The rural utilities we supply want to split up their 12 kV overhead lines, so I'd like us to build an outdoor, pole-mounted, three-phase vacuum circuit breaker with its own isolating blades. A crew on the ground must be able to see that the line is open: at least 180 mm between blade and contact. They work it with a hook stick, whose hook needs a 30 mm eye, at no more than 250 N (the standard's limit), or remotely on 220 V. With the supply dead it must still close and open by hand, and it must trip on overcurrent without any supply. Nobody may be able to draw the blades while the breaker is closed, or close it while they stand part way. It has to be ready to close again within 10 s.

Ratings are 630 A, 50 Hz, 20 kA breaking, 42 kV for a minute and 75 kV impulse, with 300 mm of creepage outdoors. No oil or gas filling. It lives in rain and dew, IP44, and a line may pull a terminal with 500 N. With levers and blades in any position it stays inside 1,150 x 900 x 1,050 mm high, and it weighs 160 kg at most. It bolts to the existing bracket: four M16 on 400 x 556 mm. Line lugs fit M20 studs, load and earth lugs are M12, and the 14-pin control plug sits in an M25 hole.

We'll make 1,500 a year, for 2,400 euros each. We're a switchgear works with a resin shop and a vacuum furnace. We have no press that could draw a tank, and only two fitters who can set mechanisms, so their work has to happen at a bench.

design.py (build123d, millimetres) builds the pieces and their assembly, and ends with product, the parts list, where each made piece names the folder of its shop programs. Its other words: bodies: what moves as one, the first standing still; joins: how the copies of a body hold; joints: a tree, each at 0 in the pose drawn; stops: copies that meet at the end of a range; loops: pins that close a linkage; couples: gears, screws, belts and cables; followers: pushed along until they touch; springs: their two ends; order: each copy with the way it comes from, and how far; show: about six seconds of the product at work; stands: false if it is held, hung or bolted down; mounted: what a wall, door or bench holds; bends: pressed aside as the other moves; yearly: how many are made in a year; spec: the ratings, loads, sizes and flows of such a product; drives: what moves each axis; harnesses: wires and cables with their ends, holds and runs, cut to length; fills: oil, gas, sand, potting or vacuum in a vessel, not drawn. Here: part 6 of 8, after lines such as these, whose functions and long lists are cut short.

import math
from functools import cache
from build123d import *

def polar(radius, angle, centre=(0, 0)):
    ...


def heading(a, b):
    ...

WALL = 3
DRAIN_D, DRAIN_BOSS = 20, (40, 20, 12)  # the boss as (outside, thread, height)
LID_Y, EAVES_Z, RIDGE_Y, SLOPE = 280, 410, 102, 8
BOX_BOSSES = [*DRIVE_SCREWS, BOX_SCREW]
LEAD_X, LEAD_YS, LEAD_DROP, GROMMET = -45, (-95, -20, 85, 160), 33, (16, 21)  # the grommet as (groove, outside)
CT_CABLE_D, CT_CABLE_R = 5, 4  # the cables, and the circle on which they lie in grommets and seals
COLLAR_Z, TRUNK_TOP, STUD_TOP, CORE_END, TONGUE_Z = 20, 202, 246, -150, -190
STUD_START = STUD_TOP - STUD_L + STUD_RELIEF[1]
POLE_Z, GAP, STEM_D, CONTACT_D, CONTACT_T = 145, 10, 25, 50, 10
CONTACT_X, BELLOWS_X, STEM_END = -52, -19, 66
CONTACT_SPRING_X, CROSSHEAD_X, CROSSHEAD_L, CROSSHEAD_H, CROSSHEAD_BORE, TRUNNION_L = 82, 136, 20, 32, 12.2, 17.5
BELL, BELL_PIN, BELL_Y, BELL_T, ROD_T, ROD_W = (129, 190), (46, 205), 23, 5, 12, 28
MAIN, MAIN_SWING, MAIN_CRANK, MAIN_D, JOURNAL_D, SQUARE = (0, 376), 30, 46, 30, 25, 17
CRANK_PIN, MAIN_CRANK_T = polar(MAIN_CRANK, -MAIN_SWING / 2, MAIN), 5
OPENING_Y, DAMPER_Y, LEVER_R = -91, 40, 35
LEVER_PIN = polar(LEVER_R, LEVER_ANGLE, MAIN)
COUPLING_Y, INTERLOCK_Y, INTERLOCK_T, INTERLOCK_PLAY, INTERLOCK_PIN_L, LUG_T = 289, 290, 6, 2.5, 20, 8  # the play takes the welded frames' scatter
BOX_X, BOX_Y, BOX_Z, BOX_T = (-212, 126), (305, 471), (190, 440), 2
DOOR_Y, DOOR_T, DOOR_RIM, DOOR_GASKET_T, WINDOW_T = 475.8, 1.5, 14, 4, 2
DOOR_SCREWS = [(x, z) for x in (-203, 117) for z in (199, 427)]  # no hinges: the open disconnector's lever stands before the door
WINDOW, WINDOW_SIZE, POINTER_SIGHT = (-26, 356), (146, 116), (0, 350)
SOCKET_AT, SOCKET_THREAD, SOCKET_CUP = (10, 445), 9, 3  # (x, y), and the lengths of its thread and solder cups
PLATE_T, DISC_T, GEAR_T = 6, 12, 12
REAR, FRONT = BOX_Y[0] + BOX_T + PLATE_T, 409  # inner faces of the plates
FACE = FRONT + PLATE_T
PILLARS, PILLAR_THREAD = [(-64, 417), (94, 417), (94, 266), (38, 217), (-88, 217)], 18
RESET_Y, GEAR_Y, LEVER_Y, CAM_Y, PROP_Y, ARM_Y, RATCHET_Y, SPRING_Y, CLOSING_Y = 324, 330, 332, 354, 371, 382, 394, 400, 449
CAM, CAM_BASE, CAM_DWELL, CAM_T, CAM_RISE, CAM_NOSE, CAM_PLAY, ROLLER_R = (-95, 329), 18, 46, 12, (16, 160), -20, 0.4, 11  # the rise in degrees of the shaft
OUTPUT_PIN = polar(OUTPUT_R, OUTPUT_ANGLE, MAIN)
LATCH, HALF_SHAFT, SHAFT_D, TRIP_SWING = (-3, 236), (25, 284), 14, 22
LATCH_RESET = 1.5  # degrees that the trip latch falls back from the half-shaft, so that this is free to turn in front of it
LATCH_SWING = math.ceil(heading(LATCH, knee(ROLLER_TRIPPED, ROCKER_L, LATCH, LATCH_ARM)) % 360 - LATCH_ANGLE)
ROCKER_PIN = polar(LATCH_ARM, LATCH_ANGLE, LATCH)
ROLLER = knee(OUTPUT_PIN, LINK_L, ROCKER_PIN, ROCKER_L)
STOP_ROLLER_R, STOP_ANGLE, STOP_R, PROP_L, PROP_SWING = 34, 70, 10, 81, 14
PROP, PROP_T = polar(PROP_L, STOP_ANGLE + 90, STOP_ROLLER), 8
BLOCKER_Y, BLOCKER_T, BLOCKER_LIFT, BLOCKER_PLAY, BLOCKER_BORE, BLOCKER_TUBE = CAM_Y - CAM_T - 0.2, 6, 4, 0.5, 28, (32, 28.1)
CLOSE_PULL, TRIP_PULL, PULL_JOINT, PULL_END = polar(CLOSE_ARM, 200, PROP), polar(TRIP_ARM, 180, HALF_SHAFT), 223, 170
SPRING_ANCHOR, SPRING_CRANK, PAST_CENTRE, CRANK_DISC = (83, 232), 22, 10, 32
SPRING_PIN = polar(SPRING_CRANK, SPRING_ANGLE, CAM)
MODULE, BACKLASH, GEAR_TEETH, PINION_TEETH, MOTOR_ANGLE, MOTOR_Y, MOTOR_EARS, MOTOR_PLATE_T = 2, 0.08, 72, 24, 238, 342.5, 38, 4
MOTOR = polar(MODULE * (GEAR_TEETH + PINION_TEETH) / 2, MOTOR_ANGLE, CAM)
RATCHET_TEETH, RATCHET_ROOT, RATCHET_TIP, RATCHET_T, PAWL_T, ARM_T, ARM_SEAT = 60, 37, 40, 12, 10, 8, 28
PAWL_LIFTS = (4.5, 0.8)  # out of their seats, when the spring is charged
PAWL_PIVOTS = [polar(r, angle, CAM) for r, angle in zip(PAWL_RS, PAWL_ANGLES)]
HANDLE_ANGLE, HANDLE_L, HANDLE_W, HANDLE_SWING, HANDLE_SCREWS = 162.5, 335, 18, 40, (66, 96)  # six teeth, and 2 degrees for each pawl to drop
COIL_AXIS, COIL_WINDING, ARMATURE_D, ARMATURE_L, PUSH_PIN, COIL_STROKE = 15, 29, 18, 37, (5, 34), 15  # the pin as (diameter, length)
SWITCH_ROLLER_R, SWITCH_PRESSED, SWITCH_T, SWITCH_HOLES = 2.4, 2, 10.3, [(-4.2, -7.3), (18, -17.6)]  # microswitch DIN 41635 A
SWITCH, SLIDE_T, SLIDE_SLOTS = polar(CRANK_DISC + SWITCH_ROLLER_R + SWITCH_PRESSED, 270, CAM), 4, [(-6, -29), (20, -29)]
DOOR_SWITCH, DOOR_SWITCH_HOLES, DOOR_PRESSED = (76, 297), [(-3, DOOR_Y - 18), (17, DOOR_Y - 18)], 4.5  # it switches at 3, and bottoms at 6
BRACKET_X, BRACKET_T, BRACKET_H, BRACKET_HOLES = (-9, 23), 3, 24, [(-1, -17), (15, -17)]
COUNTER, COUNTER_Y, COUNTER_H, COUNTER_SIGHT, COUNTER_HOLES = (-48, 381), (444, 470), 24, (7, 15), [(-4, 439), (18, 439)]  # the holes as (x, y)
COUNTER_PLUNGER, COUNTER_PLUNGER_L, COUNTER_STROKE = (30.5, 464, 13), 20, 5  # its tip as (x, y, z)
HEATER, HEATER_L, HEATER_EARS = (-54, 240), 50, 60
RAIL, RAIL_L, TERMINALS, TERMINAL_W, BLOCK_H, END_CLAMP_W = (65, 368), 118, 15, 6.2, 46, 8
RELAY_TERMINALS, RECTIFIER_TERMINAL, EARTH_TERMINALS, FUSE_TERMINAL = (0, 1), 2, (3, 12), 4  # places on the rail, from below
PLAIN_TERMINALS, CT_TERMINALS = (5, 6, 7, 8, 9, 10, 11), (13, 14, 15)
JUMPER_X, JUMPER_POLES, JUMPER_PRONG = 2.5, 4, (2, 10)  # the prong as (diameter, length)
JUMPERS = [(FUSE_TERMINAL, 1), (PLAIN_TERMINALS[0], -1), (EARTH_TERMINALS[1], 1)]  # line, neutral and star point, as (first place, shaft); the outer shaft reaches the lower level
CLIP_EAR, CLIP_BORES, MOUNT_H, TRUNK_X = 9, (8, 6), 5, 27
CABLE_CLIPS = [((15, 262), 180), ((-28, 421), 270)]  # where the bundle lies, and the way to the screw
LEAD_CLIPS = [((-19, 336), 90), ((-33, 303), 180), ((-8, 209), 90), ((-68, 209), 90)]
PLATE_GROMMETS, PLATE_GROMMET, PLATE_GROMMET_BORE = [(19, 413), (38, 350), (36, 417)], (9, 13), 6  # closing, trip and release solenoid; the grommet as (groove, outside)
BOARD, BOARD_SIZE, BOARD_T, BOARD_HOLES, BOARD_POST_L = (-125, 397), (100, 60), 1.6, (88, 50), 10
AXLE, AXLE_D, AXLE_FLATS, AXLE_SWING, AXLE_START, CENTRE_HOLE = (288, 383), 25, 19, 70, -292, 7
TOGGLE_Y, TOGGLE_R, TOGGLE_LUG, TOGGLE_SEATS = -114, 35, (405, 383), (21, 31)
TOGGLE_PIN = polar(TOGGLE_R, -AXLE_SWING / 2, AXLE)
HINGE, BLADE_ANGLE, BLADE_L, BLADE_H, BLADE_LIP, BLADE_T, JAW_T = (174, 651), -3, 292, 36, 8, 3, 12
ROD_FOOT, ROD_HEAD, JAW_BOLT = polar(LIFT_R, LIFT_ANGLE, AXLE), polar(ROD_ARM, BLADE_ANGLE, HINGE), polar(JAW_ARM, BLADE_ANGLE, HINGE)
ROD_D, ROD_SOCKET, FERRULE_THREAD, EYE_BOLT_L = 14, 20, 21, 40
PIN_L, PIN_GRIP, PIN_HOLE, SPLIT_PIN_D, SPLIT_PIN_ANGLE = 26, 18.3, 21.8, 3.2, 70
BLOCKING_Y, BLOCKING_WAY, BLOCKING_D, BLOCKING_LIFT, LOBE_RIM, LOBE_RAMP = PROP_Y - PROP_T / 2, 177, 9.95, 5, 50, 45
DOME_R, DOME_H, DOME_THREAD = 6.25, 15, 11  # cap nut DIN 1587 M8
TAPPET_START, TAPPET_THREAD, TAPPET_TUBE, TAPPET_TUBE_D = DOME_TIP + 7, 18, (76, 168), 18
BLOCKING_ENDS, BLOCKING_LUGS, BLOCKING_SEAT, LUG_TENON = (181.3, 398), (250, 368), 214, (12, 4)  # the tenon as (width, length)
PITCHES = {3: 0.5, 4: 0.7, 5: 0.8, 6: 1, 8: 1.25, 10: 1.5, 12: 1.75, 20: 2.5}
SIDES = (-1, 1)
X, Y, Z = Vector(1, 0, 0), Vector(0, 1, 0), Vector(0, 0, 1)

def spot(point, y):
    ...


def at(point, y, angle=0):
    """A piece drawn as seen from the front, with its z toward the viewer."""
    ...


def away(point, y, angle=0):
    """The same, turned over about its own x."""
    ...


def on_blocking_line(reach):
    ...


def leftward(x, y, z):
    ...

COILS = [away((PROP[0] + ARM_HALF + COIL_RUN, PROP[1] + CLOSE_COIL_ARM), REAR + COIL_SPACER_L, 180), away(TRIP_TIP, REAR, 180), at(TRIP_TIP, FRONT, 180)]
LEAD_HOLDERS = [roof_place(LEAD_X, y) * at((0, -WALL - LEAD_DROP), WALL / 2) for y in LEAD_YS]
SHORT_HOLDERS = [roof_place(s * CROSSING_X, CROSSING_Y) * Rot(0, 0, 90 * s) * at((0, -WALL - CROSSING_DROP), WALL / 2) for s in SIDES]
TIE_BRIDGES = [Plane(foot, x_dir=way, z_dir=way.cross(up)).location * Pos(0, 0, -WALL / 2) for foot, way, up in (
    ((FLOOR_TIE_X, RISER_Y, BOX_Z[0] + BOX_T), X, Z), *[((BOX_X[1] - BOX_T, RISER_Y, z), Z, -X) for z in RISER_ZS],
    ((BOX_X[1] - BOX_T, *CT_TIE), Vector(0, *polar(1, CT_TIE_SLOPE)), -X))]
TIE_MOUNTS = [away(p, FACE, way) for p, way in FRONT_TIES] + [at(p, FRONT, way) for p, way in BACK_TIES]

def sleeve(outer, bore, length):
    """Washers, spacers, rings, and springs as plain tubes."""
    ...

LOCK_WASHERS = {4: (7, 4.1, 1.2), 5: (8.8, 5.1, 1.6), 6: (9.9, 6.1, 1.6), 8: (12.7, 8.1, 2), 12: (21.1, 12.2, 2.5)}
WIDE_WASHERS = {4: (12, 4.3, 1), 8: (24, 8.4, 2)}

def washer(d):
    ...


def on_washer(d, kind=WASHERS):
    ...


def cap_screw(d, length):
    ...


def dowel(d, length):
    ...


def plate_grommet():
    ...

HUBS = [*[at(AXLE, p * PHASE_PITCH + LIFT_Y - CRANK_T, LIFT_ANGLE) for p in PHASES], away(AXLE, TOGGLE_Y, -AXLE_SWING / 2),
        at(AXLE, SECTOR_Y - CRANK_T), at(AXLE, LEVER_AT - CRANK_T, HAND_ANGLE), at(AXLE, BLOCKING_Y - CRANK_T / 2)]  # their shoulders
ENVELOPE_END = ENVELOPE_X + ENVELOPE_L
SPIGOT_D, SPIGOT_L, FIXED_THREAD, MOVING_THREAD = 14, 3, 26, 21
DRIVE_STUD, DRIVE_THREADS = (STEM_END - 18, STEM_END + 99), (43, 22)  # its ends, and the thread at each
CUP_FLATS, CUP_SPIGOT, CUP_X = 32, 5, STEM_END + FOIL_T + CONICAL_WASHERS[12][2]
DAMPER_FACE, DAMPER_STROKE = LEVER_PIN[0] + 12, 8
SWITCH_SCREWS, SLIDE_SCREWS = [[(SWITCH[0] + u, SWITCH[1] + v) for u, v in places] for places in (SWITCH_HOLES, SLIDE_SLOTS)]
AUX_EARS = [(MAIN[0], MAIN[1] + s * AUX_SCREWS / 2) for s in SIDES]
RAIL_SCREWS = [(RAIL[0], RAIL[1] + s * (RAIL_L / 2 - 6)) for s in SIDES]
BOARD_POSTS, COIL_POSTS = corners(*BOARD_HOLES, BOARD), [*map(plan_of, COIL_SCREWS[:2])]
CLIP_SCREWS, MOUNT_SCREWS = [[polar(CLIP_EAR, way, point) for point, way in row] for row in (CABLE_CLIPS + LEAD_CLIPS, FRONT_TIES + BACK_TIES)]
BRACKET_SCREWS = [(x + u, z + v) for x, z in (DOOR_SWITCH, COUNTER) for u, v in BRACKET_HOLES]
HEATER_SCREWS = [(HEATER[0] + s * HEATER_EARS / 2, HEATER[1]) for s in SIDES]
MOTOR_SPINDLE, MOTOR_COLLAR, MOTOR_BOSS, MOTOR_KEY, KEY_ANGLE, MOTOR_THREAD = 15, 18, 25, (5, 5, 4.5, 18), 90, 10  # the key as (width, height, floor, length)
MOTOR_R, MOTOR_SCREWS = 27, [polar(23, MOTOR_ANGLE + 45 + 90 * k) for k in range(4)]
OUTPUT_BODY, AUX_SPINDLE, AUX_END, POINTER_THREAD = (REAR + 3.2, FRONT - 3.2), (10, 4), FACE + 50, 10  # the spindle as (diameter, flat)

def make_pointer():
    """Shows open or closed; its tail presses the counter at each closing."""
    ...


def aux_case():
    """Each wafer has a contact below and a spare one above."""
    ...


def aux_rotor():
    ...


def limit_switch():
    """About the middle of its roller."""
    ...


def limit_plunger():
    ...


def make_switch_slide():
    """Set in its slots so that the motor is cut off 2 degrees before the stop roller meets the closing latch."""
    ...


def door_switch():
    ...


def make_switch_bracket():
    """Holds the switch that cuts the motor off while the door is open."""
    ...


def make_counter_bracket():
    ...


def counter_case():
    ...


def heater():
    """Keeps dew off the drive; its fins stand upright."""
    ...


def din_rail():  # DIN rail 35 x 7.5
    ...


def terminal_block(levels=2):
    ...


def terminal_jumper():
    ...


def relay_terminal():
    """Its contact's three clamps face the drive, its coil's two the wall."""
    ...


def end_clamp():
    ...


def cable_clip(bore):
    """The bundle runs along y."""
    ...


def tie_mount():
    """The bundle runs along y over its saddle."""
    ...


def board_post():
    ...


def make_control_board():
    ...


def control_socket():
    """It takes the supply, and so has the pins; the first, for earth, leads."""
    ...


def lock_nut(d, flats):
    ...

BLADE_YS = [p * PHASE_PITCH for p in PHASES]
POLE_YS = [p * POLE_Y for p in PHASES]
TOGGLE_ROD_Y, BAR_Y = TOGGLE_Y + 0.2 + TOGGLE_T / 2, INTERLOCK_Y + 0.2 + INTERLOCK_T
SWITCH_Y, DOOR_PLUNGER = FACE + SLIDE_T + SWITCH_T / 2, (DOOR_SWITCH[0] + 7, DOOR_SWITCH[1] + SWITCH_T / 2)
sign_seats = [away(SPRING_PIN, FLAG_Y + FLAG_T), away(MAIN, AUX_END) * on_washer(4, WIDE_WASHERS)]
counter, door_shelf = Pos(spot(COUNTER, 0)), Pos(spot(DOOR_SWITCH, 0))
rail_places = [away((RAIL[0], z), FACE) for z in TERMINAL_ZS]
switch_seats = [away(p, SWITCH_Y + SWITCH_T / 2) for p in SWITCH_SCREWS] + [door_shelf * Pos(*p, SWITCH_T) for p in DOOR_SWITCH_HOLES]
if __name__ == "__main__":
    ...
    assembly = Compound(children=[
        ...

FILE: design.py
        sign_seats[0] * on_washer(4, LOCK_WASHERS) * cap_screw(4, 8),  # Flag screw-1
        away(MAIN, FACE) * aux_case(),  # Auxiliary switch-1
        away(MAIN, FACE) * aux_rotor(),  # Auxiliary rotor-1
        *[away(p, FACE + 3) * cap_screw(4, 8) for p in AUX_EARS],  # Auxiliary screw
        at(MAIN, AUX_END) * make_pointer(),  # Pointer-1
        away(MAIN, AUX_END) * sleeve(*WIDE_WASHERS[4]),  # Pointer washer-1
        sign_seats[1] * on_washer(4, LOCK_WASHERS) * cap_screw(4, 8),  # Pointer screw-1
        door_shelf * make_switch_bracket(),  # Switch bracket-1
        counter * make_counter_bracket(),  # Counter bracket-1
        counter * counter_case(),  # Counter case-1
        counter * leftward(*COUNTER_PLUNGER) * dowel(8, COUNTER_PLUNGER_L),  # Counter plunger-1
        *[counter * Pos(*p, 2) * cap_screw(3, 6) for p in COUNTER_HOLES],  # Counter screw
        *[away(p, FACE + BRACKET_T) * washer(4) for p in BRACKET_SCREWS],  # Bracket washer
        *[away(p, FACE + BRACKET_T) * on_washer(4) * cap_screw(4, 8) for p in BRACKET_SCREWS],  # Bracket screw
        at(SWITCH, FACE + SLIDE_T) * make_switch_slide(),  # Switch slide-1
        *[away(p, FACE + SLIDE_T) * washer(4) for p in SLIDE_SCREWS],  # Slide washer
        *[away(p, FACE + SLIDE_T) * on_washer(4) * cap_screw(4, 10) for p in SLIDE_SCREWS],  # Slide screw
        at(SWITCH, SWITCH_Y + SWITCH_T / 2) * limit_switch(),  # Limit switch-1
        at(SWITCH, SWITCH_Y) * limit_plunger(),  # Limit plunger-1
        door_shelf * door_switch(),  # Door switch-1
        at(DOOR_PLUNGER, DOOR_Y) * dowel(6, 16),  # Door plunger-1
        *[p * washer(3) for p in switch_seats],  # Switch washer
        *[p * on_washer(3) * cap_screw(3, 14) for p in switch_seats[:2]],  # Switch screw
        *[p * on_washer(3) * cap_screw(3, 14) for p in switch_seats[2:]],  # Door switch screw
        away(RAIL, FACE) * din_rail(),  # Terminal rail-1
        *[away(p, FACE + 1) * cap_screw(4, 6) for p in RAIL_SCREWS],  # Rail screw
        *[rail_places[n] * terminal_block() for n in EARTH_TERMINALS],  # Earth terminal
        rail_places[FUSE_TERMINAL] * terminal_block(1),  # Fuse terminal-1
        rail_places[RECTIFIER_TERMINAL] * terminal_block(),  # Rectifier terminal-1
        *[rail_places[n] * terminal_block() for n in PLAIN_TERMINALS],  # Terminal block
        *[rail_places[n] * terminal_block() for n in CT_TERMINALS],  # Shorting terminal
        rail_places[RELAY_TERMINALS[0]] * relay_terminal(),  # Brake relay-1
        rail_places[RELAY_TERMINALS[1]] * relay_terminal(),  # Anti-pump relay-1
        *[away(RAIL, FACE) * Pos(0, s * ((TERMINALS + 1) * TERMINAL_W + END_CLAMP_W) / 2) * end_clamp() for s in SIDES],  # End clamp
        *[rail_places[n] * Pos(s * JUMPER_X, (1 - JUMPER_POLES) * TERMINAL_W / 2, BLOCK_H) * terminal_jumper() for n, s in JUMPERS],  # Terminal jumper
        *[away(p, FACE, way) * cable_clip(CLIP_BORES[0]) for p, way in CABLE_CLIPS],  # Cable clip
        *[away(p, FACE, way) * cable_clip(CLIP_BORES[1]) for p, way in LEAD_CLIPS],  # Lead clip
        *[away(p, FACE + 2) * cap_screw(4, 8) for p in CLIP_SCREWS],  # Clip screw
        *[p * tie_mount() for p in TIE_MOUNTS],  # Tie mount
        *[p * Pos(CLIP_EAR, 0, 2) * cap_screw(4, 6) for p in TIE_MOUNTS],  # Mount screw
        *[away(p, FRONT) * plate_grommet() for p in PLATE_GROMMETS],  # Plate grommet
        away(HEATER, FACE) * heater(),  # Heater-1
        *[away(p, FACE + 2) * cap_screw(4, 8) for p in HEATER_SCREWS],  # Heater screw
        *[away(p, FACE) * board_post() for p in BOARD_POSTS],  # Board post
        away(BOARD, FACE + BOARD_POST_L) * make_control_board(),  # Control board-1
        *[away(p, FACE + BOARD_POST_L + BOARD_T) * cap_screw(3, 6) for p in BOARD_POSTS],  # Board screw
        Pos(*SOCKET_AT, BOX_Z[0]) * control_socket(),  # Control socket-1
        Pos(*SOCKET_AT, BOX_Z[0] + BOX_T) * lock_nut(25, 32),  # Socket nut-1
    ])


# ---------------------------------------------------------------- product

def names(text, *numbers):
    """Copies by piece and number; the first of each, if no number is given."""
    return [f"{piece}-{n}" for piece in text.split(", ") for n in numbers or (1,)]


def every(text, count):
    return names(text, *range(1, count + 1))


def made(text, material, finish, **more):
    return {piece: {"folder": piece.lower().replace(" ", "_"), "material": material, "finish": finish, **more} for piece in text.split(", ")}


def bought(text, what, **more):
    return {piece: {"bought": what, **more} for piece in text.split(", ")}


def thread(d, start, end, male=False, pitch=None):
    ends = [list(p) if isinstance(p, tuple) else [0, 0, p] for p in (start, end)]
    return {"male": male, "d": d, "pitch": pitch or PITCHES[d], "from": ends[0], "to": ends[1]}


def joined(how, first, others):
    return [[other, first, how] for other in others]


def hinge(name, on, moves, point, y, **more):
    """Positive turns are anticlockwise as seen from the front."""
    return {"name": name, "type": "hinge", "on": on, "moves": moves, "at": spot(point, y), "axis": -Y, **more}


def slide(name, on, moves, start, way, span, **more):
    return {"name": name, "type": "slide", "on": on, "moves": moves, "at": start, "axis": way, "range": span, **more}


def spring(copy, body_a, a, body_b, b, y):
    return {"copy": copy, "from": [body_a, spot(a, y)], "to": [body_b, spot(b, y)]}


def seated(copy, body_a, a, body_b, b, y, inset_a, inset_b):
    """A spring between two pins, that ends so far short of each."""
    return spring(copy, body_a, polar(inset_a, heading(a, b), a), body_b, polar(inset_b, heading(b, a), b), y)


def put(copies, way=None, travel=40, **more):
    copies = copies if isinstance(copies, list) else [copies] if copies[0] == "@" else names(copies)
    return {"put": copies, **({} if way is None else {"from": way, "travel": travel}), **more}


def group(name, *steps):
    return {"group": name, "steps": list(steps)}


def lean(phase):
    return Vector(0, *polar(1, 90 - phase * SLOPE))


STAINLESS, PLATED, RED_SILICONE = ("stainless steel 304", "stainless steel"), ("mild steel S235", "zinc steel"), ("silicone HTV", "#b02a1a plastic")
EPOXY, SILVERED, HARDENED = ("cast epoxy", "#8a3a22 plastic"), ("copper ETP", "silver"), ("case-hardening steel 16MnCr5", "blackened steel")
STRONG = ("structural steel S355", "zinc steel")
OUTDOOR = {"finish": "stainless steel"}
GEAR_MOTOR = "permanent-magnet gear motor 220 V DC 70 W with thermal cut-out, 22 rpm, 14 N m"
SOLENOID = "push solenoid with coned armature and return spring, 220 V 550 W short duty, 75 N at stroke 15"
RELEASE = "overcurrent release solenoid with coned armature and return spring, 24 V 15 A short duty, 55 N at stroke 15"
POLES = list(enumerate(POLE_YS, 1))
BLADES = list(enumerate(BLADE_YS, 1))
DOOR_FIXINGS, UNSCREWED = list(enumerate(DOOR_SCREWS, 1)), 11 * 360
COLOURS, CLAMPS = ("Red", "Green", "Yellow"), ("Near", "Middle", "Far")
RINGED = names("Charging handle") + every("Pull tail", 2)
CONDUCTORS = ["Conductor-1", "Middle conductor-1", "Conductor-2", "Load conductor-1", "Middle load conductor-1", "Load conductor-2"]
CRANKS = every("Lift crank", 3) + names("Toggle crank, Stop sector, Lever flange, Interlock cam")
HELD_BOLTS = every("End bolt", 8) + names("Rim bolt", *range(8, 15))  # no spanner reaches their heads, so these are tacked on
RAIL_ROW = {f"{piece}-{n}": place for piece, places in (
    ("Brake relay", RELAY_TERMINALS[:1]), ("Anti-pump relay", RELAY_TERMINALS[1:]), ("Rectifier terminal", [RECTIFIER_TERMINAL]), ("Fuse terminal", [FUSE_TERMINAL]),
    ("Terminal block", PLAIN_TERMINALS), ("Shorting terminal", CT_TERMINALS), ("Earth terminal", EARTH_TERMINALS)) for n, place in enumerate(places, 1)}
RAIL_BLOCKS = sorted(RAIL_ROW, key=RAIL_ROW.get) + every("End clamp", 2)
HOLDERS = every("Lead holder", len(LEAD_HOLDERS)) + every("Short holder", len(SHORT_HOLDERS))

pieces = {
    **made("Tank floor, Tank side, Tank end, Foot, Rim flange, Earth boss, Plate carrier, Barrier tab", *STAINLESS),
    **made("Lid roof, Left cheek, Right cheek, Roof rib, Bushing seat, Eye boss, Box boss, Conduit, Lead holder, Short holder", *STAINLESS),
    **made("Bearing housing, Bearing pad, Spring lug, Opening pin, Interlock bar, Interlock guide", *STAINLESS),
    **made("Box back, Box wrap, Box roof, Handle gate, Door frame, Door boss, Door, Tie bridge", *STAINLESS),
    **made("Bellows shield, Pole hanger, Guide cheek, Lap shim, Tappet tube, Blocking rod, Clutch cover", *STAINLESS),
    **made("End cap", "nickel alloy Kovar", "steel"),
    **made("Tappet", *STAINLESS, threads=[thread(8, TAPPET_START, TAPPET_START + TAPPET_THREAD, True)]),
    **made("Blade spring, Toggle spring, Return spring, Handle spring, Clutch spring, Blocking spring", *STAINLESS),
    **made("Pull ring", *STRONG, set=True),  # bent shut through its hole; its ends are then welded, and it is plated with its bar
    **made("Drain boss", *STAINLESS, threads=[thread(DRAIN_BOSS[1], 0, DRAIN_BOSS[2], pitch=1.5)]),
    **made("Damper lug", *STAINLESS, threads=[thread(20, 0, LUG_T, pitch=1.5)]),
    **made("Rod ferrule", *PLATED, threads=[thread(10, 0, FERRULE_THREAD)]),
    **made("Bellows", "stainless steel 316L", "stainless steel"),
    **made("Rating plate", "brass C260", "brass"),
    **made("Blade spacer, Rod spacer, Trough insert", "brass C360", "brass"),
    **made("Frame bush, Output bush", "bronze CuSn12", "bronze", folder="shaft_bush"),
    **made("Charging bush, Pilot bush", "bronze CuSn12", "bronze"),
    **made("Rim gasket, Bushing seal, Handle seal", "rubber EPDM", "black rubber"),
    **made("Latch buffer", "rubber PU", "#c98a2a plastic"),
    **made("Door gasket", "foam", "black rubber"),
    **made("Window", "PC", "clear"),
    **made("Phase barrier, Wall liner, Insulating rod", "G10 laminate", "#c9c06a plastic"),
    **made("Conductor, Middle conductor", "copper ETP", "copper", threads=[thread(20, STUD_START, STUD_TOP, True)]),
    **made("Load conductor, Middle load conductor", "copper ETP", "copper"),  # silver-plated under the clamp and at the lap
    **made("Fixed stem, Arc shield", "copper OFHC", "copper"),
    **made("Moving stem", "copper OFHC", "copper", threads=[thread(12, STEM_END, STEM_END - MOVING_THREAD)]),
    **made("Foil link", "laminated busbar copper", "copper"),
    **made("Contact, Moving contact", "copper-chromium contact", "copper"),
    **made("Envelope", "ceramic Al2O3", "white plastic"),

    **made("Stem guide", "PBT-GF30 V0", "white plastic"),
    **made("Bushing core, Post core, Pole trough, Transformer casing", *EPOXY),
    **made("Bushing sheds, Post sheds, Rod sheds, Lap boot, Rod sleeve", *RED_SILICONE),
    **made("Bushing flange", "aluminium A380", "aluminium"),
    **made("Bearing block", "aluminium 6061-T6", "aluminium"),
    **made("Red cap", "silicone HTV", "#e0140c plastic", folder="terminal_cap"),
    **made("Green cap", "silicone HTV", "#0c8a3c plastic", folder="terminal_cap"),
    **made("Yellow cap", "silicone HTV", "#e6dc28 plastic", folder="terminal_cap"),
    **made("Red cover", "silicone HTV", "#e61e14 plastic", folder="jaw_cover"),
    **made("Green cover", "silicone HTV", "#1e8c6e plastic", folder="jaw_cover"),
    **made("Yellow cover", "silicone HTV", "#dcc814 plastic", folder="jaw_cover"),
    **made("Transformer core", "grain-oriented electrical steel", "steel"),
    **made("Transformer winding", "copper winding", "copper"),
    **made("Inner rail, Outer rail, Rail doubler, Rail brace, Rail gusset, Corner pad, Operating shaft, Operating lever, Lever ring", *STRONG),
    **made("Near frame end, Far frame end, Toggle lug, Lift crank, Toggle crank, Stop sector, Toggle rod, Toggle sleeve", *PLATED),
    **made("Stop block, Crank hub, Lever flange, Post fitting, Interlock cam, Rod lug, Setting lug, Rod tongue", *PLATED),
    **made("Fixed terminal, Terminal pad, Jaw, Blade, Near hinge clamp, Middle hinge clamp, Far hinge clamp, Clamp cap", *SILVERED),
    **made("Rod core", "pultruded GRP", "#c9c06a plastic"),
    **made("Main shaft, Main crank, Shaft lever, Bell plate, Bell hub, Output shaft, Output crank, Link, Rocker, Charging arm", *STRONG),
    **made("Rear plate, Front plate, Closing blocker, Coupling, Interlock crank, Anchor pin, Spring rod, Spring tube", *STRONG),
    **made("Charging handle, Closing pull, Trip pull, Pull tail, Lap plate", *STRONG),
    **made("Drive stud", "steel C45", "zinc steel", threads=[thread(12, end, end - s * length, True) for s, end, length in zip(SIDES, DRIVE_STUD, DRIVE_THREADS)]),
    **made("Spring cup", "free-cutting steel 11SMnPb30", "zinc steel", threads=[thread(12, CUP_X, CONTACT_SPRING_X + CUP_SPIGOT)]),
    **made("Crosshead", "steel C45", "zinc steel"),
    **made("Spring crank, Gear, Clutch hub", "steel C45", "blackened steel"),
    **made("Trip shaft, Closing lever, Closing arm, Trip lever, Needle seat", "structural steel S355", "blackened steel"),
    **made("Pillar, Shaft spacer, Blocker spacer, Pawl spacer, Motor plate, Motor spacer, Coil spacer, Switch slide, Switch bracket, Counter bracket", *PLATED),
    **made("Charging shaft, Pinion, Clutch pawl, Cam, Cam roller, Stop roller, Ratchet, Pawl, Half shaft, Trip latch, Closing latch", *HARDENED),
    **made("Holding pawl, Roller stud, Latch shaft", *HARDENED),
    **made("Driving pawl stud, Holding pawl stud, Crank pin, Latch stop", "alloy steel 42CrMo4", "blackened steel"),
    **made("Contact spring, Opening spring, Closing spring, Reset spring", "spring steel", "blackened steel"),
    **made("Pointer", "steel DC01", "red paint"),
    **made("Charge flag", "steel DC01", "yellow paint"),
    **made("Control board", "FR4", "green plastic"),

    # A screw or nut that has no lock washer, insert or lock nut is set in medium thread locker, but for the door's.
    **bought("Rim bolt, End bolt, Frame bolt, Terminal screw", "ISO4017 M8x25", **OUTDOOR),
    **bought("Stop screw", "ISO4017 M8x35", **OUTDOOR),
    **bought("Barrier screw", "ISO4017 M5x10"),
    **bought("Lever screw", "ISO4017 M6x12", **OUTDOOR),
    **bought("Clamp screw", "ISO4017 M6x30", **OUTDOOR),
    **bought("Line lap bolt", "ISO4017 M10x40"),
    **bought("Load lap bolt, Blade bolt", "ISO4017 M10x50", **OUTDOOR),
    **bought("Earth bolt", "ISO4017 M12x20", **OUTDOOR),
    **bought("Post bolt", "ISO4017 M12x30", **OUTDOOR),
    **bought("Stem bolt", "ISO4017 M12x35"),
    **bought("Board screw, Counter screw", "ISO4762 M3x6"),
    **bought("Switch screw, Door switch screw", "ISO4762 M3x14"),
    **bought("Rail screw, Mount screw", "ISO4762 M4x6"),
    **bought("Auxiliary screw, Pointer screw, Flag screw, Clip screw, Bracket screw, Heater screw", "ISO4762 M4x8"),
    **bought("Slide screw, Coil screw, Tail screw", "ISO4762 M4x10"),
    **bought("Motor screw, Motor plate screw", "ISO4762 M5x12"),
    **bought("Door screw", "ISO4762 M6x12", **OUTDOOR),
    **bought("Handle screw", "ISO4762 M6x16"),
    **bought("Pad screw", "ISO4762 M6x16", **OUTDOOR),
    **bought("Sector stop", "ISO4762 M8x16", **OUTDOOR),
    **bought("Pillar screw", "ISO4762 M8x20"),
    **bought("Block screw, Hanger screw", "ISO4762 M8x25"),
    **bought("Box screw", "ISO4762 M10x25"),
    **bought("Crank screw", "ISO4026 M6x20"),
    **bought("Setting screw", "ISO4026 M5x25"),
    **bought("Setting nut", "ISO4032 M5"),
    **bought("Rim nut, Flange nut, Stop nut", "ISO4032 M8", **OUTDOOR),
    **bought("Frame nut, Transformer nut, Sector stop nut", "ISO7040 M8", **OUTDOOR),
    **bought("Lug nut", "ISO4032 M6", **OUTDOOR),
    **bought("Blade nut", "ISO7040 M10", **OUTDOOR),
    **bought("Eye lock nut", "ISO4035 M10", **OUTDOOR),
    **bought("Tappet nut", "ISO4035 M8", **OUTDOOR),
    **bought("Tappet cap", "domed cap nut DIN 1587 M8", material="stainless steel 304", threads=[thread(8, 0, DOME_THREAD)], **OUTDOOR),
    **bought("Wipe nut", "ISO7040 M12"),
    **bought("Line nut", "ISO4035 M20", finish="brass"),
    **bought("Damper nut", "ISO4035 M20x1.5"),
    **bought("Switch washer", "ISO7089 M3"),
    **bought("Bracket washer, Slide washer", "ISO7089 M4"),
    **bought("Barrier washer", "ISO7089 M5"),
    **bought("Rim washer, Frame washer, Flange washer, Transformer washer", "ISO7089 M8", **OUTDOOR),
    **bought("Blade washer, Pin washer, Rocker washer, Blocking washer", "ISO7089 M10", **OUTDOOR),
    **bought("Earth washer", "ISO7089 M12", **OUTDOOR),
    **bought("Line washer", "ISO7089 M20", finish="brass"),
    **bought("Lap washer", "conical spring washer DIN 6796, size 10", material="spring steel"),
    **bought("Stem washer, Cup washer", "conical spring washer DIN 6796, size 12", material="spring steel"),
    **bought("Clamp washer", "conical spring washer DIN 6796, size 6", material="stainless spring steel 301", **OUTDOOR),
    **bought("Pole washer", "wide washer ISO 7093, size 8", material="steel"),
    **bought("Pointer washer", "wide washer ISO 7093, size 4", material="steel"),
    **bought("Coil washer, Sign washer", "spring lock washer DIN 7980, size 4", material="spring steel"),
    **bought("Motor washer", "spring lock washer DIN 7980, size 5", material="spring steel"),
    **bought("Pad washer, Lug washer, Handle washer", "spring lock washer DIN 7980, size 6", material="stainless spring steel 301", **OUTDOOR),
    **bought("Pillar washer, Block washer", "spring lock washer DIN 7980, size 8", material="spring steel"),
    **bought("Post washer, Earth lock washer", "spring lock washer DIN 127, size 12", material="stainless spring steel 301", **OUTDOOR),
    **bought("Gasket stop", "spacer ring 8.4 x 12 x 3", material="stainless steel 304", **OUTDOOR),
    **bought("Seal stop", "spacer ring 11 x 15 x 3", material="stainless steel 304", **OUTDOOR),
    **bought("Breather", "breather drain plug M20x1.5, IP66", material="stainless steel 304", threads=[thread(20, 0, -10, True, 1.5)], **OUTDOOR),
    **bought("Earth stud", "earthing weld stud M6x10 with contact flange", material="stainless steel 304", threads=[thread(6, 2, 10, True)]),
    **bought("Earth lug", "ring cable lug DIN 46234, 6 mm2, hole 6.4", material="copper", finish="tin"),
    **bought("Plate rivet", "RIVET 3x2.5"),
    **bought("Flange stud", "weld stud ISO 13918 RD M8x20", material="stainless steel 304", threads=[thread(8, 4, 20, True)]),
    **bought("Transformer stud", "weld stud ISO 13918 RD M8x25", material="stainless steel 304", threads=[thread(8, 4, 25, True)]),
    **bought("Lifting eye", "lifting eye bolt DIN 580 M8", material="stainless steel 304", finish="stainless steel", threads=[thread(8, 0, -13, True)]),
    **bought("Lower eye", f"eye bolt DIN 444 M10x{EYE_BOLT_L}, threaded to the eye", material="stainless steel 304", threads=[thread(10, 12, EYE_BOLT_L, True)], **OUTDOOR),
    **bought("Toggle pin, Lift pin, Blade pin", f"clevis pin 10 x {PIN_L} with split pin hole", material="steel", finish="zinc steel"),
    **bought("Interlock pin", f"clevis pin 10 x {INTERLOCK_PIN_L} with split pin hole", material="stainless steel 304", **OUTDOOR),
    **bought("Split pin", "split pin ISO 1234, 3.2 x 20", material="stainless steel 304", set=True, **OUTDOOR),
    **bought("Bell pin", "grooved clevis pin 10, grip 56", material="stainless steel 304"),  # non-magnetic: the bell crank rings the foil link
    **{f"{piece} pin": {"bought": f"grooved clevis pin {d}, grip {grip}", "material": "steel"} for piece, d, grip in (
        ("Rod", 10, 22.5), ("Rocker", 10, 29), ("Link", 10, 20.5), ("Pull", 6, 9.5))},
    **bought("Bell pivot", "grooved clevis pin 12, grip 80", material="steel"),
    **bought("Bell clip, Rod clip, Rocker clip, Link clip, Blocking clip, Roller clip, Pawl clip", "DIN6799 8"),
    **bought("Bell pivot clip, Eye clip", "DIN6799 9"),
    **bought("Motor clip", "DIN6799 12"),
    **bought("Pull clip", "DIN6799 4"),
    **bought("Shaft ring", "circlip DIN 471, 25 x 1.2", material="stainless spring steel 301", flexible=True),
    **bought("Hub pin", "spring pin ISO 8752, 6 x 35", material="stainless spring steel 301"),
    **bought("Cross pin", "spring pin ISO 8752, 4 x 22", material="spring steel"),
    **bought("Blocker dog", "ISO2338 6x18"),
    **bought("Heel pin", "ISO2338 8x35"),
    **bought("Lever stop", "ISO2338 8x24"),
    **{f"{piece} post": {"bought": f"grooved spring anchor pin DIN 1469, 4 x {length}", "material": "steel"} for piece, length in (
        ("Rear", 20), ("Front", 18), ("Pawl", 20), ("Trip", 20), ("Arm", 30), ("Latch", 30), ("Closing", 40))},
    **bought("Motor key", "parallel key DIN 6885, 5 x 5 x 18", material="steel C45"),
    **bought("Needle bearing", "drawn cup needle roller bearing HK 2010, 20 x 26 x 10, greased", material="steel", grams=12),
    **bought("Latch bearing", "drawn cup needle roller bearing HK 1010, 10 x 14 x 10, greased", material="steel", grams=4),
    **bought("Thrust ring", "thrust washer AS 2035, 20 x 35 x 1", material="spring steel"),
    **bought("Shim pack", "shim rings DIN 988, 25 x 35, packed to 2", material="spring steel"),  # each makes up the rolled thickness of the hub beside it
    **bought("Latch bush, Rod bush, Interlock bush", "wrapped plain bush 10 x 12 x 6", material="phosphor bronze", finish="bronze"),
    **bought("Eye bush", "wrapped plain bush 12 x 14 x 12, PTFE-lined", material="phosphor bronze", finish="bronze"),
    **bought("Arm bush", "wrapped plain bush 25 x 28 x 8", material="phosphor bronze", finish="bronze"),
    **bought("Bearing outer ring, Bearing inner ring", "BEARING 6005"),
    **bought("Lip seal", "shaft seal 25 x 35 x 7", material="rubber NBR", finish="black rubber"),
    **bought("Conduit seal", f"grommet 16 for three cables of {CT_CABLE_D}", material="rubber EPDM", finish="black rubber"),
    **bought("Lead grommet", f"push-in grommet for three cables of {CT_CABLE_D}, hole {GROMMET[0]}, wall {WALL}", material="rubber EPDM", finish="black rubber"),
    **bought("Plate grommet", f"push-in grommet {PLATE_GROMMET_BORE}, hole {PLATE_GROMMET[0]}, wall {PLATE_T}", material="rubber EPDM", finish="black rubber"),
    **bought("Eye seal", "ORING 8x3.55", material="rubber EPDM", finish="black rubber"),
    **bought("Pilot seal", "ORING 21.5x2", material="rubber NBR", finish="black rubber"),
    **bought("Access plug", "blanking plug for a hole of 28", material="silicone", finish=RED_SILICONE[1]),
    **bought("Getter", "zirconium getter ring 50 x 40 on a stainless carrier", material="stainless steel 304"),
    **bought("Damper body", "oil shock absorber M20x1.5, stroke 8", material="steel", finish="blackened steel", grams=130, threads=[thread(20, 0, 70, True, 1.5)]),
    **bought("Damper plunger", "oil shock absorber M20x1.5, stroke 8", material="steel", grams=7),
    **bought("Motor case", GEAR_MOTOR, finish="black paint", grams=1450, threads=[thread(5, (*p, 0), (*p, -MOTOR_THREAD)) for p in MOTOR_SCREWS]),
    **bought("Motor shaft", GEAR_MOTOR, material="steel", grams=65),
    **bought("Coil", SOLENOID, finish="zinc steel", grams=290),
    **bought("Coil plunger", SOLENOID, material="steel", grams=80),
    **bought("Release coil", RELEASE, finish="zinc steel", grams=290),
    **bought("Release plunger", RELEASE, material="steel", grams=80),
    **bought("Auxiliary switch", "rotary auxiliary switch 4 NO + 4 NC, 250 V 10 A, throw 30 degrees", finish="black plastic", grams=110),
    **bought("Auxiliary rotor", "rotary auxiliary switch 4 NO + 4 NC, 250 V 10 A, throw 30 degrees", finish="black plastic", grams=10),
    **bought("Limit switch", "changeover microswitch with roller, 250 V 15 A", finish="black plastic", grams=7),
    **bought("Limit plunger", "changeover microswitch with roller, 250 V 15 A", finish="red plastic", grams=0.2),
    **bought("Door switch", "door switch with plunger, 250 V 10 A, stroke 6", finish="black plastic", grams=11),
    **bought("Door plunger", "door switch with plunger, 250 V 10 A, stroke 6", finish="red plastic", grams=0.6),
    **bought("Counter case", "mechanical stroke counter, 5 digits, stroke 5", finish="grey plastic", grams=28),
    **bought("Counter plunger", "mechanical stroke counter, 5 digits, stroke 5", finish="black plastic", grams=1.4),
    **bought("Terminal rail", f"top-hat rail 35 x 7.5, {RAIL_L} long", material="steel", finish="zinc steel"),
    **bought("Terminal block", "two-level rail terminal block 4 mm2, 500 V 32 A", material="PA6", finish="grey plastic", grams=14),
    **bought("Earth terminal", "two-level rail earth terminal block 4 mm2", material="PA6", finish="green plastic", grams=16),
    **bought("Fuse terminal", "rail fuse terminal block with a time-lag fuse 5 x 20, 250 V 3.15 A", material="PA6", finish="black plastic", grams=15),
    **bought("Rectifier terminal", "two-level rail terminal block with a bridge rectifier, 250 V 1 A", material="PA6", finish="blue plastic", grams=15),
    **bought("Shorting terminal", "two-level rail test terminal block for a current transformer, with shorting slide, 500 V 20 A", material="PA6", finish="orange plastic", grams=16),
    **bought("Brake relay", "rail relay terminal, coil 230 V, one changeover 250 V 6 A", material="PA6", finish="grey plastic", grams=24),
    **bought("Anti-pump relay", "rail relay terminal, single shot 0.2 s, coil 230 V, contact 250 V 6 A", material="PA6", finish="grey plastic", grams=24),
    **bought("Heater", "self-limiting PTC heater 220 V 10 W with thermal fuse", finish="aluminium", grams=35),
    **bought("End clamp", "end clamp for top-hat rail, 8 wide", material="PA6", finish="grey plastic", grams=9),
    **bought("Terminal jumper", "insulated plug-in jumper for rail terminals, 4 poles, pitch 6.2, 32 A", material="PA6", finish="red plastic", grams=4),
    **bought("Cable clip", f"P-clip for cable {CLIP_BORES[0]}, hole 4.3", material="PA6", finish="white plastic"),
    **bought("Lead clip", f"P-clip for cable {CLIP_BORES[1]}, hole 4.3", material="PA6", finish="white plastic"),
    **bought("Tie mount", "screw-on saddle for cable ties to 4.8, hole 4.3", material="PA6", finish="white plastic"),
    **bought("Board post", "hexagon spacer M3x10, male and female", material="brass", threads=[thread(3, 0, -6, True), thread(3, 10, 3)]),
    **bought("Control socket", "round panel socket, 14 pins with solder cups, 250 V 10 A, IP67", finish="aluminium", grams=55, threads=[thread(25, 0, SOCKET_THREAD, True, 1.5)]),
    **bought("Socket nut", "lock nut M25x1.5", material="brass", threads=[thread(25, 0, 5, pitch=1.5)]),
}

bodies = {
    "frame": names("Tank floor"),
    "charging shaft": names("Charging shaft, Gear, Cam, Roller stud, Stop roller, Roller clip, Ratchet, Spring crank, Crank screw")
    + names("Crank pin, Eye clip, Charge flag, Sign washer, Flag screw") + every("Shim pack", 3) + every("Shaft spacer, Thrust ring", 2) + ["Latch bearing-5"],
    "spring rod": names("Spring rod, Eye bush"),
    "spring tube": ["Spring tube-1", "Eye bush-2"],
    "motor": names("Motor shaft, Motor key, Clutch hub, Clutch pawl, Clutch spring, Clutch cover, Pinion, Motor clip"),
    "handle": names("Charging arm, Arm bush, Charging handle, Pull ring, Driving pawl stud, Pawl clip") + every("Handle washer, Handle screw, Arm post", 2),
    "driving pawl": names("Pawl, Pawl post"),
    "holding pawl": ["Holding pawl-1", "Pawl post-2"],
    "closing latch": names("Latch shaft, Closing latch, Cross pin, Heel pin, Closing lever, Closing arm, Closing post, Pull pin, Pull clip"),
    "closing blocker": names("Closing blocker"),
    "half shaft": names("Half shaft, Trip post") + every("Trip lever", 2) + names("Pull pin, Pull clip", 2),
    "closing pull": ["Closing pull-1", "Pull tail-1", "Tail screw-1", "Pull ring-2"],
    "trip pull": ["Trip pull-1", "Pull tail-2", "Tail screw-2", "Pull ring-3"],
    "closing plunger": ["Coil plunger-1"],
    "trip plunger": ["Coil plunger-2"],
    "release plunger": ["Release plunger-1"],
    "limit plunger": ["Limit plunger-1"],
    "door plunger": ["Door plunger-1"],
    "counter plunger": ["Counter plunger-1"],
    "damper plunger": ["Damper plunger-1"],
    "trip latch": names("Trip shaft, Trip latch, Latch post") + ["Cross pin-2"],
    "rocker": every("Rocker, Rocker pin, Rocker clip", 2) + every("Rocker washer", 4) + names("Cam roller"),
    "link": every("Link", 2) + names("Link pin, Link clip"),
    "main shaft": names("Main shaft, Opening pin, Coupling, Interlock crank, Interlock pin, Output shaft, Output crank, Pilot seal") + names("Pin washer, Split pin", 9)
    + names("Blocker dog, Blocker spacer, Auxiliary rotor, Pointer, Pointer washer, Pointer screw") + ["Sign washer-2"]
    + every("Main crank", 6) + every("Shaft lever, Bearing inner ring", 2) + every("Rod pin, Rod clip", 3),
    "interlock bar": names("Interlock bar, Interlock guide, Interlock bush"),
    "tappet": names("Tappet, Tappet cap, Tappet nut"),
    "blocking rod": names("Blocking rod, Blocking washer") + every("Blocking clip", 2),
    **{f"insulating rod {n}": names("Insulating rod, Rod sleeve", n) for n, _ in POLES},
    **{f"bell crank {n}": names("Bell hub, Bell pin, Bell clip", n) + names("Bell plate, Rod spacer", n, n + 3) for n, _ in POLES},
    **{f"crosshead {n}": names("Crosshead", n) for n, _ in POLES},
    **{f"contact {n}": names("Moving stem, Moving contact, Bellows shield, Drive stud, Cup washer, Spring cup, Wipe nut", n) for n, _ in POLES},
    "operating shaft": names("Operating shaft, Toggle crank, Stop sector, Toggle pin, Lever flange, Operating lever, Interlock cam") + every("Lever ring, Shaft ring", 2)
    + every("Lift crank, Lift pin", 3) + names("Pin washer, Split pin", 1, 3, 4, 5) + every("Lever screw", 4) + every("Crank hub, Hub pin", len(HUBS)),
    "toggle rod": names("Toggle rod"),
    "toggle sleeve": names("Toggle sleeve"),
    **{f"push rod {n}": names("Rod core, Rod sheds, Rod ferrule, Rod tongue, Lower eye, Eye lock nut", n) for n, _ in BLADES},
    **{f"blade {n}": names("Blade, Blade bolt, Blade spring, Blade washer, Blade nut", n, n + 3) + names("Blade spacer, Blade pin", n)
       + names("Pin washer, Split pin", n + 5) + [f"{COLOURS[n - 1]} cover-1"] for n, _ in BLADES},
    "door": names("Door, Window") + names("Earth stud, Earth lug, Lug washer, Lug nut", 2),
    **{f"door screw {n}": names("Door screw", n) for n, _ in DOOR_FIXINGS},
}

joins = [
    # TIG seams of tank, lid and box; the studs are arc-welded
    *joined("weld", "Tank floor-1", every("Tank side, Tank end, Foot", 2) + every("Barrier tab", 8) + names("Drain boss")),
    *[j for side in every("Tank side", 2) for j in joined("weld", side, every("Tank end", 2))],
    *joined("weld", "Rim flange-1", every("Tank side, Tank end", 2)),
    *joined("weld", "Tank side-1", names("Earth boss, Plate carrier")),
    *[j for liner in every("Wall liner", 2) for j in joined("glue", liner, every("Phase barrier", 4))],
    *joined("weld", "Lid roof-1", names("Left cheek, Right cheek, Conduit, Bearing housing, Spring lug, Damper lug")
            + every("Bushing seat, Transformer stud", 6) + every("Eye boss, Bearing pad", 2) + HOLDERS + every("Box boss", len(BOX_BOSSES))),
    *[j for rib, lug in zip(every("Roof rib", 2), ("Spring", "Damper")) for j in joined("weld", rib, names(f"Lid roof, Left cheek, Right cheek, {lug} lug"))],
    *joined("weld", "Right cheek-1", every("Frame bolt", 6)),
    *joined("weld", "Rim flange-2", names("Lid roof, Left cheek, Right cheek") + HELD_BOLTS),
    *[[f"Flange stud-{k + 1}", f"Bushing seat-{k // 4 + 1}", "weld"] for k in range(24)],
    *joined("weld", "Box wrap-1", names("Box back, Box roof, Door frame, Handle gate") + names("Earth stud", 1, 3) + every("Tie bridge", len(TIE_BRIDGES))),
    *joined("weld", "Box roof-1", names("Box back, Door frame")),
    *joined("weld", "Door frame-1", every("Door boss", 4)), ["Earth stud-2", "Door-1", "weld"],
    *joined("press", "Conduit-1", every("Conduit seal", 2)), *[[f"Lead grommet-{n}", holder, "snap"] for n, holder in enumerate(HOLDERS, 1)],
    ["Rim gasket-1", "Rim flange-1", "glue"], ["Window-1", "Door-1", "glue"], ["Door gasket-1", "Door frame-1", "glue"], ["Handle seal-1", "Handle gate-1", "glue"],
    # cast and moulded insulation
    *[j for n, bar in enumerate(CONDUCTORS, 1) for j in joined("overmould", f"Bushing core-{n}", [bar, *names("Bushing flange, Bushing sheds", n)])],
    *[[f"Bushing sheds-{n}", bar, "overmould"] for n, bar in enumerate(CONDUCTORS, 1)],
    *[[f"Lap boot-{n}", f"Bushing core-{n}", "glue"] for n in range(1, 7)],
    *[[f"{colour} cap-1", f"Bushing sheds-{n}", "press"] for n, colour in enumerate(COLOURS, 1)],
    *[j for n, _ in POLES for j in (
        [f"Transformer winding-{n}", f"Transformer core-{n}", "glue"], *joined("overmould", f"Transformer casing-{n}", names("Transformer winding, Transformer core", n)),
        *joined("braze", f"Envelope-{n}", names("End cap", n, n + 3) + names("Arc shield", n)),
        *joined("braze", f"Fixed stem-{n}", names("End cap, Contact", n)),
        *joined("braze", f"Moving stem-{n}", names("Moving contact, Bellows shield", n)),
        [f"Getter-{n}", f"End cap-{n}", "weld"], [f"Bellows-{n}", f"End cap-{n + 3}", "braze"], [f"Stem guide-{n}", f"End cap-{n + 3}", "glue"],
        *joined("overmould", f"Pole trough-{n}", names("Trough insert", n, n + 3)), [*names("Rod sleeve, Insulating rod", n), "overmould"],
        [*names("Access plug, Pole trough", n), "press"],
        *joined("weld", f"Pole hanger-{n}", names("Guide cheek", n, n + 3)), *joined("weld", f"Bell hub-{n}", names("Bell plate", n, n + 3)))],
    # main shaft
    *joined("weld", "Main shaft-1", every("Main crank", 6) + every("Shaft lever", 2)),
    *joined("press", "Main shaft-1", every("Bearing inner ring", 2)),
    *joined("press", "Bearing housing-1", ["Bearing outer ring-2", "Lip seal-1"]),
    ["Interlock crank-1", "Coupling-1", "weld"], ["Interlock guide-1", "Interlock bar-1", "weld"], ["Interlock bush-1", "Interlock bar-1", "press"],
    ["Opening pin-1", "Shaft lever-1", "weld"], ["Opening pin-2", "Spring lug-1", "weld"],
    # spring drive
    *joined("weld", "Rear plate-1", every("Pillar", len(PILLARS)) + every("Motor spacer, Coil spacer", 2)), ["Latch buffer-1", "Latch stop-2", "press"],
    *joined("press", "Rear plate-1", names("Charging bush, Pilot bush, Rear post, Latch bush") + every("Lever stop, Latch stop", 3) + every("Needle seat", 2)),
    *joined("press", "Front plate-1", names("Charging bush, Latch bush", 2) + names("Needle seat", 3, 4) + names("Output bush, Holding pawl stud") + every("Front post", 4)),
    *[[*names("Latch bearing, Needle seat", n), "press"] for n in range(1, 5)], ["Latch bearing-5", "Stop roller-1", "press"], ["Setting lug-1", "Front plate-1", "weld"],
    ["Anchor pin-1", "Front plate-1", "weld"], ["Eye bush-1", "Spring rod-1", "press"], ["Eye bush-2", "Spring tube-1", "press"],
    *[[*names("Needle bearing, Charging bush", n), "press"] for n in (1, 2)], ["Roller stud-1", "Cam-1", "press"], ["Crank pin-1", "Spring crank-1", "press"],
    *joined("press", "Charging arm-1", names("Arm bush, Driving pawl stud") + every("Arm post", 2)),
    ["Pawl post-1", "Pawl-1", "press"], ["Pawl post-2", "Holding pawl-1", "press"],
    ["Closing post-1", "Closing latch-1", "press"], ["Trip post-1", "Trip lever-2", "press"], ["Latch post-1", "Trip latch-1", "press"],
    ["Cross pin-1", "Latch shaft-1", "press"], ["Cross pin-2", "Trip shaft-1", "press"],
    ["Heel pin-1", "Closing latch-1", "press"], ["Blocker dog-1", "Output crank-1", "press"],
    *joined("weld", "Half shaft-1", every("Trip lever", 2)),
    *joined("weld", "Latch shaft-1", names("Closing lever, Closing arm")), ["Output crank-1", "Output shaft-1", "weld"],
    *joined("snap", "Terminal rail-1", RAIL_BLOCKS), *joined("snap", "Front plate-1", every("Plate grommet", len(PLATE_GROMMETS))),
    *[j for n, (first, _) in enumerate(JUMPERS, 1) for j in joined("press", f"Terminal jumper-{n}", RAIL_BLOCKS[first:first + JUMPER_POLES])],
    # closing interlock
    *joined("weld", "Front plate-1", every("Rod lug", 2)), *[[*names("Rod bush, Rod lug", n), "press"] for n in (1, 2)],
    ["Tappet tube-1", "Box wrap-1", "weld"], *joined("press", "Tappet tube-1", names("Rod bush", 3, 4)),
    # disconnector
    *[j for n, end in enumerate(names("Near frame end, Far frame end"), 1) for j in joined("weld", end, names("Inner rail, Outer rail") + names("Corner pad", n))],
    *joined("weld", "Outer rail-1", names("Toggle lug, Rail doubler") + every("Rail brace, Rail gusset, Corner pad", 2)),
    *joined("weld", "Rail doubler-1", every("Rail brace, Rail gusset", 2)), ["Stop block-1", "Inner rail-1", "weld"],
    ["Frame bush-1", "Near frame end-1", "press"], ["Frame bush-2", "Far frame end-1", "press"],
    *[[f"Crank hub-{n}", crank, "weld"] for n, crank in enumerate(CRANKS, 1)],
    *joined("press", "Operating shaft-1", every("Hub pin", len(HUBS))),
    *joined("weld", "Operating lever-1", every("Lever ring", 2)),
    *[j for n, _ in BLADES for j in (
        *joined("overmould", f"Post core-{n}", names("Post fitting", n, n + 3) + names("Post sheds", n)),
        *joined("overmould", f"Post sheds-{n}", names("Post fitting", n, n + 3)),
        *joined("crimp", f"Rod core-{n}", names("Rod ferrule, Rod tongue", n)), *joined("overmould", f"Rod sheds-{n}", names("Rod core, Rod ferrule, Rod tongue", n)),
        [f"Jaw-{n}", f"Terminal pad-{n}", "solder"],  # silver-brazed by torch
        *[[f"{COLOURS[n - 1]} cover-1", blade, "snap"] for blade in names("Blade", n, n + 3)])],
    *[[f"Pull ring-{n}", bar, "linked"] for n, bar in enumerate(RINGED, 1)],
]

SPENT = 180 - PAST_CENTRE  # the charging shaft's angle after closing
TOGGLE_WAY = spot(polar(1, heading(TOGGLE_PIN, TOGGLE_LUG)), 0)
STRUT_WAY = spot(polar(1, heading(SPRING_PIN, SPRING_ANCHOR)), 0)
BLOCKING_AXIS = Vector(spot(polar(1, BLOCKING_WAY), 0))
joints = [
    hinge("closing latch", "frame", "closing latch", PROP, PROP_Y, range=[0, PROP_SWING]),
    hinge("charging shaft", "frame", "charging shaft", CAM, CAM_Y,  # with the breaker open, the cam turns all round only past the tripped linkage
          after={"closing latch": PROP_SWING, "half shaft": TRIP_SWING, "trip latch": LATCH_SWING, "main shaft": 0}),
    hinge("closing blocker", "frame", "closing blocker", MAIN, BLOCKER_Y - BLOCKER_T / 2, range=[0, BLOCKER_LIFT]),
    hinge("motor", "frame", "motor", MOTOR, MOTOR_Y),
    hinge("spring tube", "frame", "spring tube", SPRING_ANCHOR, CLOSING_Y),
    slide("spring rod", "spring tube", "spring rod", spot(SPRING_ANCHOR, CLOSING_Y), STRUT_WAY, [-2 * SPRING_CRANK, 1]),
    hinge("handle", "frame", "handle", CAM, ARM_Y - ARM_T / 2, range=[0, HANDLE_SWING]),
    *[hinge(name, on, name, pivot, RATCHET_Y - RATCHET_T / 2, range=[lift - swing, lift + 1])
      for name, on, pivot, lift, swing in zip(("driving pawl", "holding pawl"), ("handle", "frame"), PAWL_PIVOTS, PAWL_LIFTS, (20, 10))],
    hinge("half shaft", "frame", "half shaft", HALF_SHAFT, CAM_Y, range=[0, TRIP_SWING]),
    hinge("trip latch", "frame", "trip latch", LATCH, CAM_Y, range=[0, LATCH_SWING], after={"main shaft": 0, "half shaft": TRIP_SWING}),
    hinge("closing pull", "closing latch", "closing pull", CLOSE_PULL, LEVER_Y + 2),
    hinge("trip pull", "half shaft", "trip pull", TRIP_PULL, LEVER_Y + 2),
    *[slide(name, "frame", name, (place * Pos(0, 0, COIL_AXIS)).position, place.x_axis.direction, [0, COIL_STROKE])
      for name, place in zip(("closing plunger", "trip plunger", "release plunger"), COILS)],
    slide("limit plunger", "frame", "limit plunger", spot(SWITCH, SWITCH_Y), Z, [-0.6, SWITCH_PRESSED - 0.1]),
    slide("door plunger", "frame", "door plunger", spot(DOOR_PLUNGER, DOOR_Y), Y, [0, DOOR_PRESSED]),
    slide("counter plunger", "frame", "counter plunger", Vector(spot(COUNTER, 0)) + COUNTER_PLUNGER, -X, [0, COUNTER_STROKE]),
    slide("damper plunger", "frame", "damper plunger", (DAMPER_FACE, DAMPER_Y, LEVER_PIN[1]), -X, [0, DAMPER_STROKE]),
    hinge("rocker", "trip latch", "rocker", ROCKER_PIN, CAM_Y - CAM_T / 2),
    hinge("link", "rocker", "link", ROLLER, CAM_Y - CAM_T / 2),
    hinge("main shaft", "frame", "main shaft", MAIN, 0, range=[0, MAIN_SWING], after={"trip latch": LATCH_RESET, "closing latch": PROP_SWING, "charging shaft": CAM_RISE[0]}),
    hinge("interlock bar", "main shaft", "interlock bar", LEVER_PIN, BAR_Y - INTERLOCK_T / 2),
    *[j for n, y in POLES for j in (
        hinge(f"insulating rod {n}", "main shaft", f"insulating rod {n}", CRANK_PIN, y),
        hinge(f"bell crank {n}", "frame", f"bell crank {n}", BELL, y),
        slide(f"crosshead {n}", "frame", f"crosshead {n}", (CROSSHEAD_X, y, POLE_Z), -X, [0, GAP + 4]),
        slide(f"contact {n}", "frame", f"contact {n}", (ENVELOPE_END, y, POLE_Z), -X, [0, GAP]))],
    hinge("disconnector", "frame", "operating shaft", AXLE, 0, range=[0, AXLE_SWING], holds_by=["Blade-2", "Middle hinge clamp-1"]),  # and by the toggle spring, past centre
    *[slide(name, "frame", name, on_blocking_line(reach).position, BLOCKING_AXIS, [-1, BLOCKING_LIFT])
      for name, reach in (("tappet", TAPPET_TUBE[0]), ("blocking rod", BLOCKING_LUGS[0]))],
    hinge("toggle sleeve", "frame", "toggle sleeve", TOGGLE_LUG, TOGGLE_ROD_Y),
    slide("toggle rod", "toggle sleeve", "toggle rod", spot(TOGGLE_LUG, TOGGLE_ROD_Y), TOGGLE_WAY, [0, 10]),
    *[j for n, y in BLADES for j in (hinge(f"push rod {n}", "operating shaft", f"push rod {n}", ROD_FOOT, y), hinge(f"blade {n}", "frame", f"blade {n}", HINGE, y))],
    *[{"name": f"door screw {n}", "type": "screw", "on": "frame", "moves": f"door screw {n}", "at": spot(point, DOOR_Y), "axis": Y,
       "pitch": PITCHES[6], "range": [0, UNSCREWED], "comes_out": True} for n, point in DOOR_FIXINGS],
    # Once its rim is clear, the door is lifted aside and hangs on its earth strap
    slide("door", "frame", "door", spot(WINDOW, DOOR_Y), Y, [0, DOOR_RIM + 2], comes_out=True, after={f"door screw {n}": UNSCREWED for n, _ in DOOR_FIXINGS}),
]

loops = [
    {"between": ["link", "main shaft"], "at": spot(OUTPUT_PIN, CAM_Y - CAM_T / 2), "axis": -Y},
    {"between": ["spring rod", "charging shaft"], "at": spot(SPRING_PIN, CLOSING_Y), "axis": -Y},
    *[loop for n, y in POLES for loop in (
        {"between": [f"insulating rod {n}", f"bell crank {n}"], "at": spot(BELL_PIN, y), "axis": -Y},
        {"between": [f"bell crank {n}", f"crosshead {n}"], "at": (CROSSHEAD_X, y, POLE_Z), "axis": -Y, "type": "slot",
         "along": spot(polar(1, heading(BELL, (CROSSHEAD_X, POLE_Z))), 0)})],
    {"between": ["interlock bar", "operating shaft"], "at": spot(AXLE, BAR_Y + LUG_T - 2), "axis": -Y,
     "type": "slot", "along": spot(polar(1, heading(LEVER_PIN, AXLE)), 0)},
    *[{"between": [bar, "frame"], "at": (top[0], LEVER_Y + 2, BOX_Z[0] + 1), "axis": -Y, "type": "slot", "along": Z}
      for bar, top in (("closing pull", CLOSE_PULL), ("trip pull", TRIP_PULL))],
    {"between": ["toggle rod", "operating shaft"], "at": spot(TOGGLE_PIN, TOGGLE_ROD_Y), "axis": -Y},
    *[{"between": [f"push rod {n}", f"blade {n}"], "at": spot(ROD_HEAD, y), "axis": -Y} for n, y in BLADES],
]
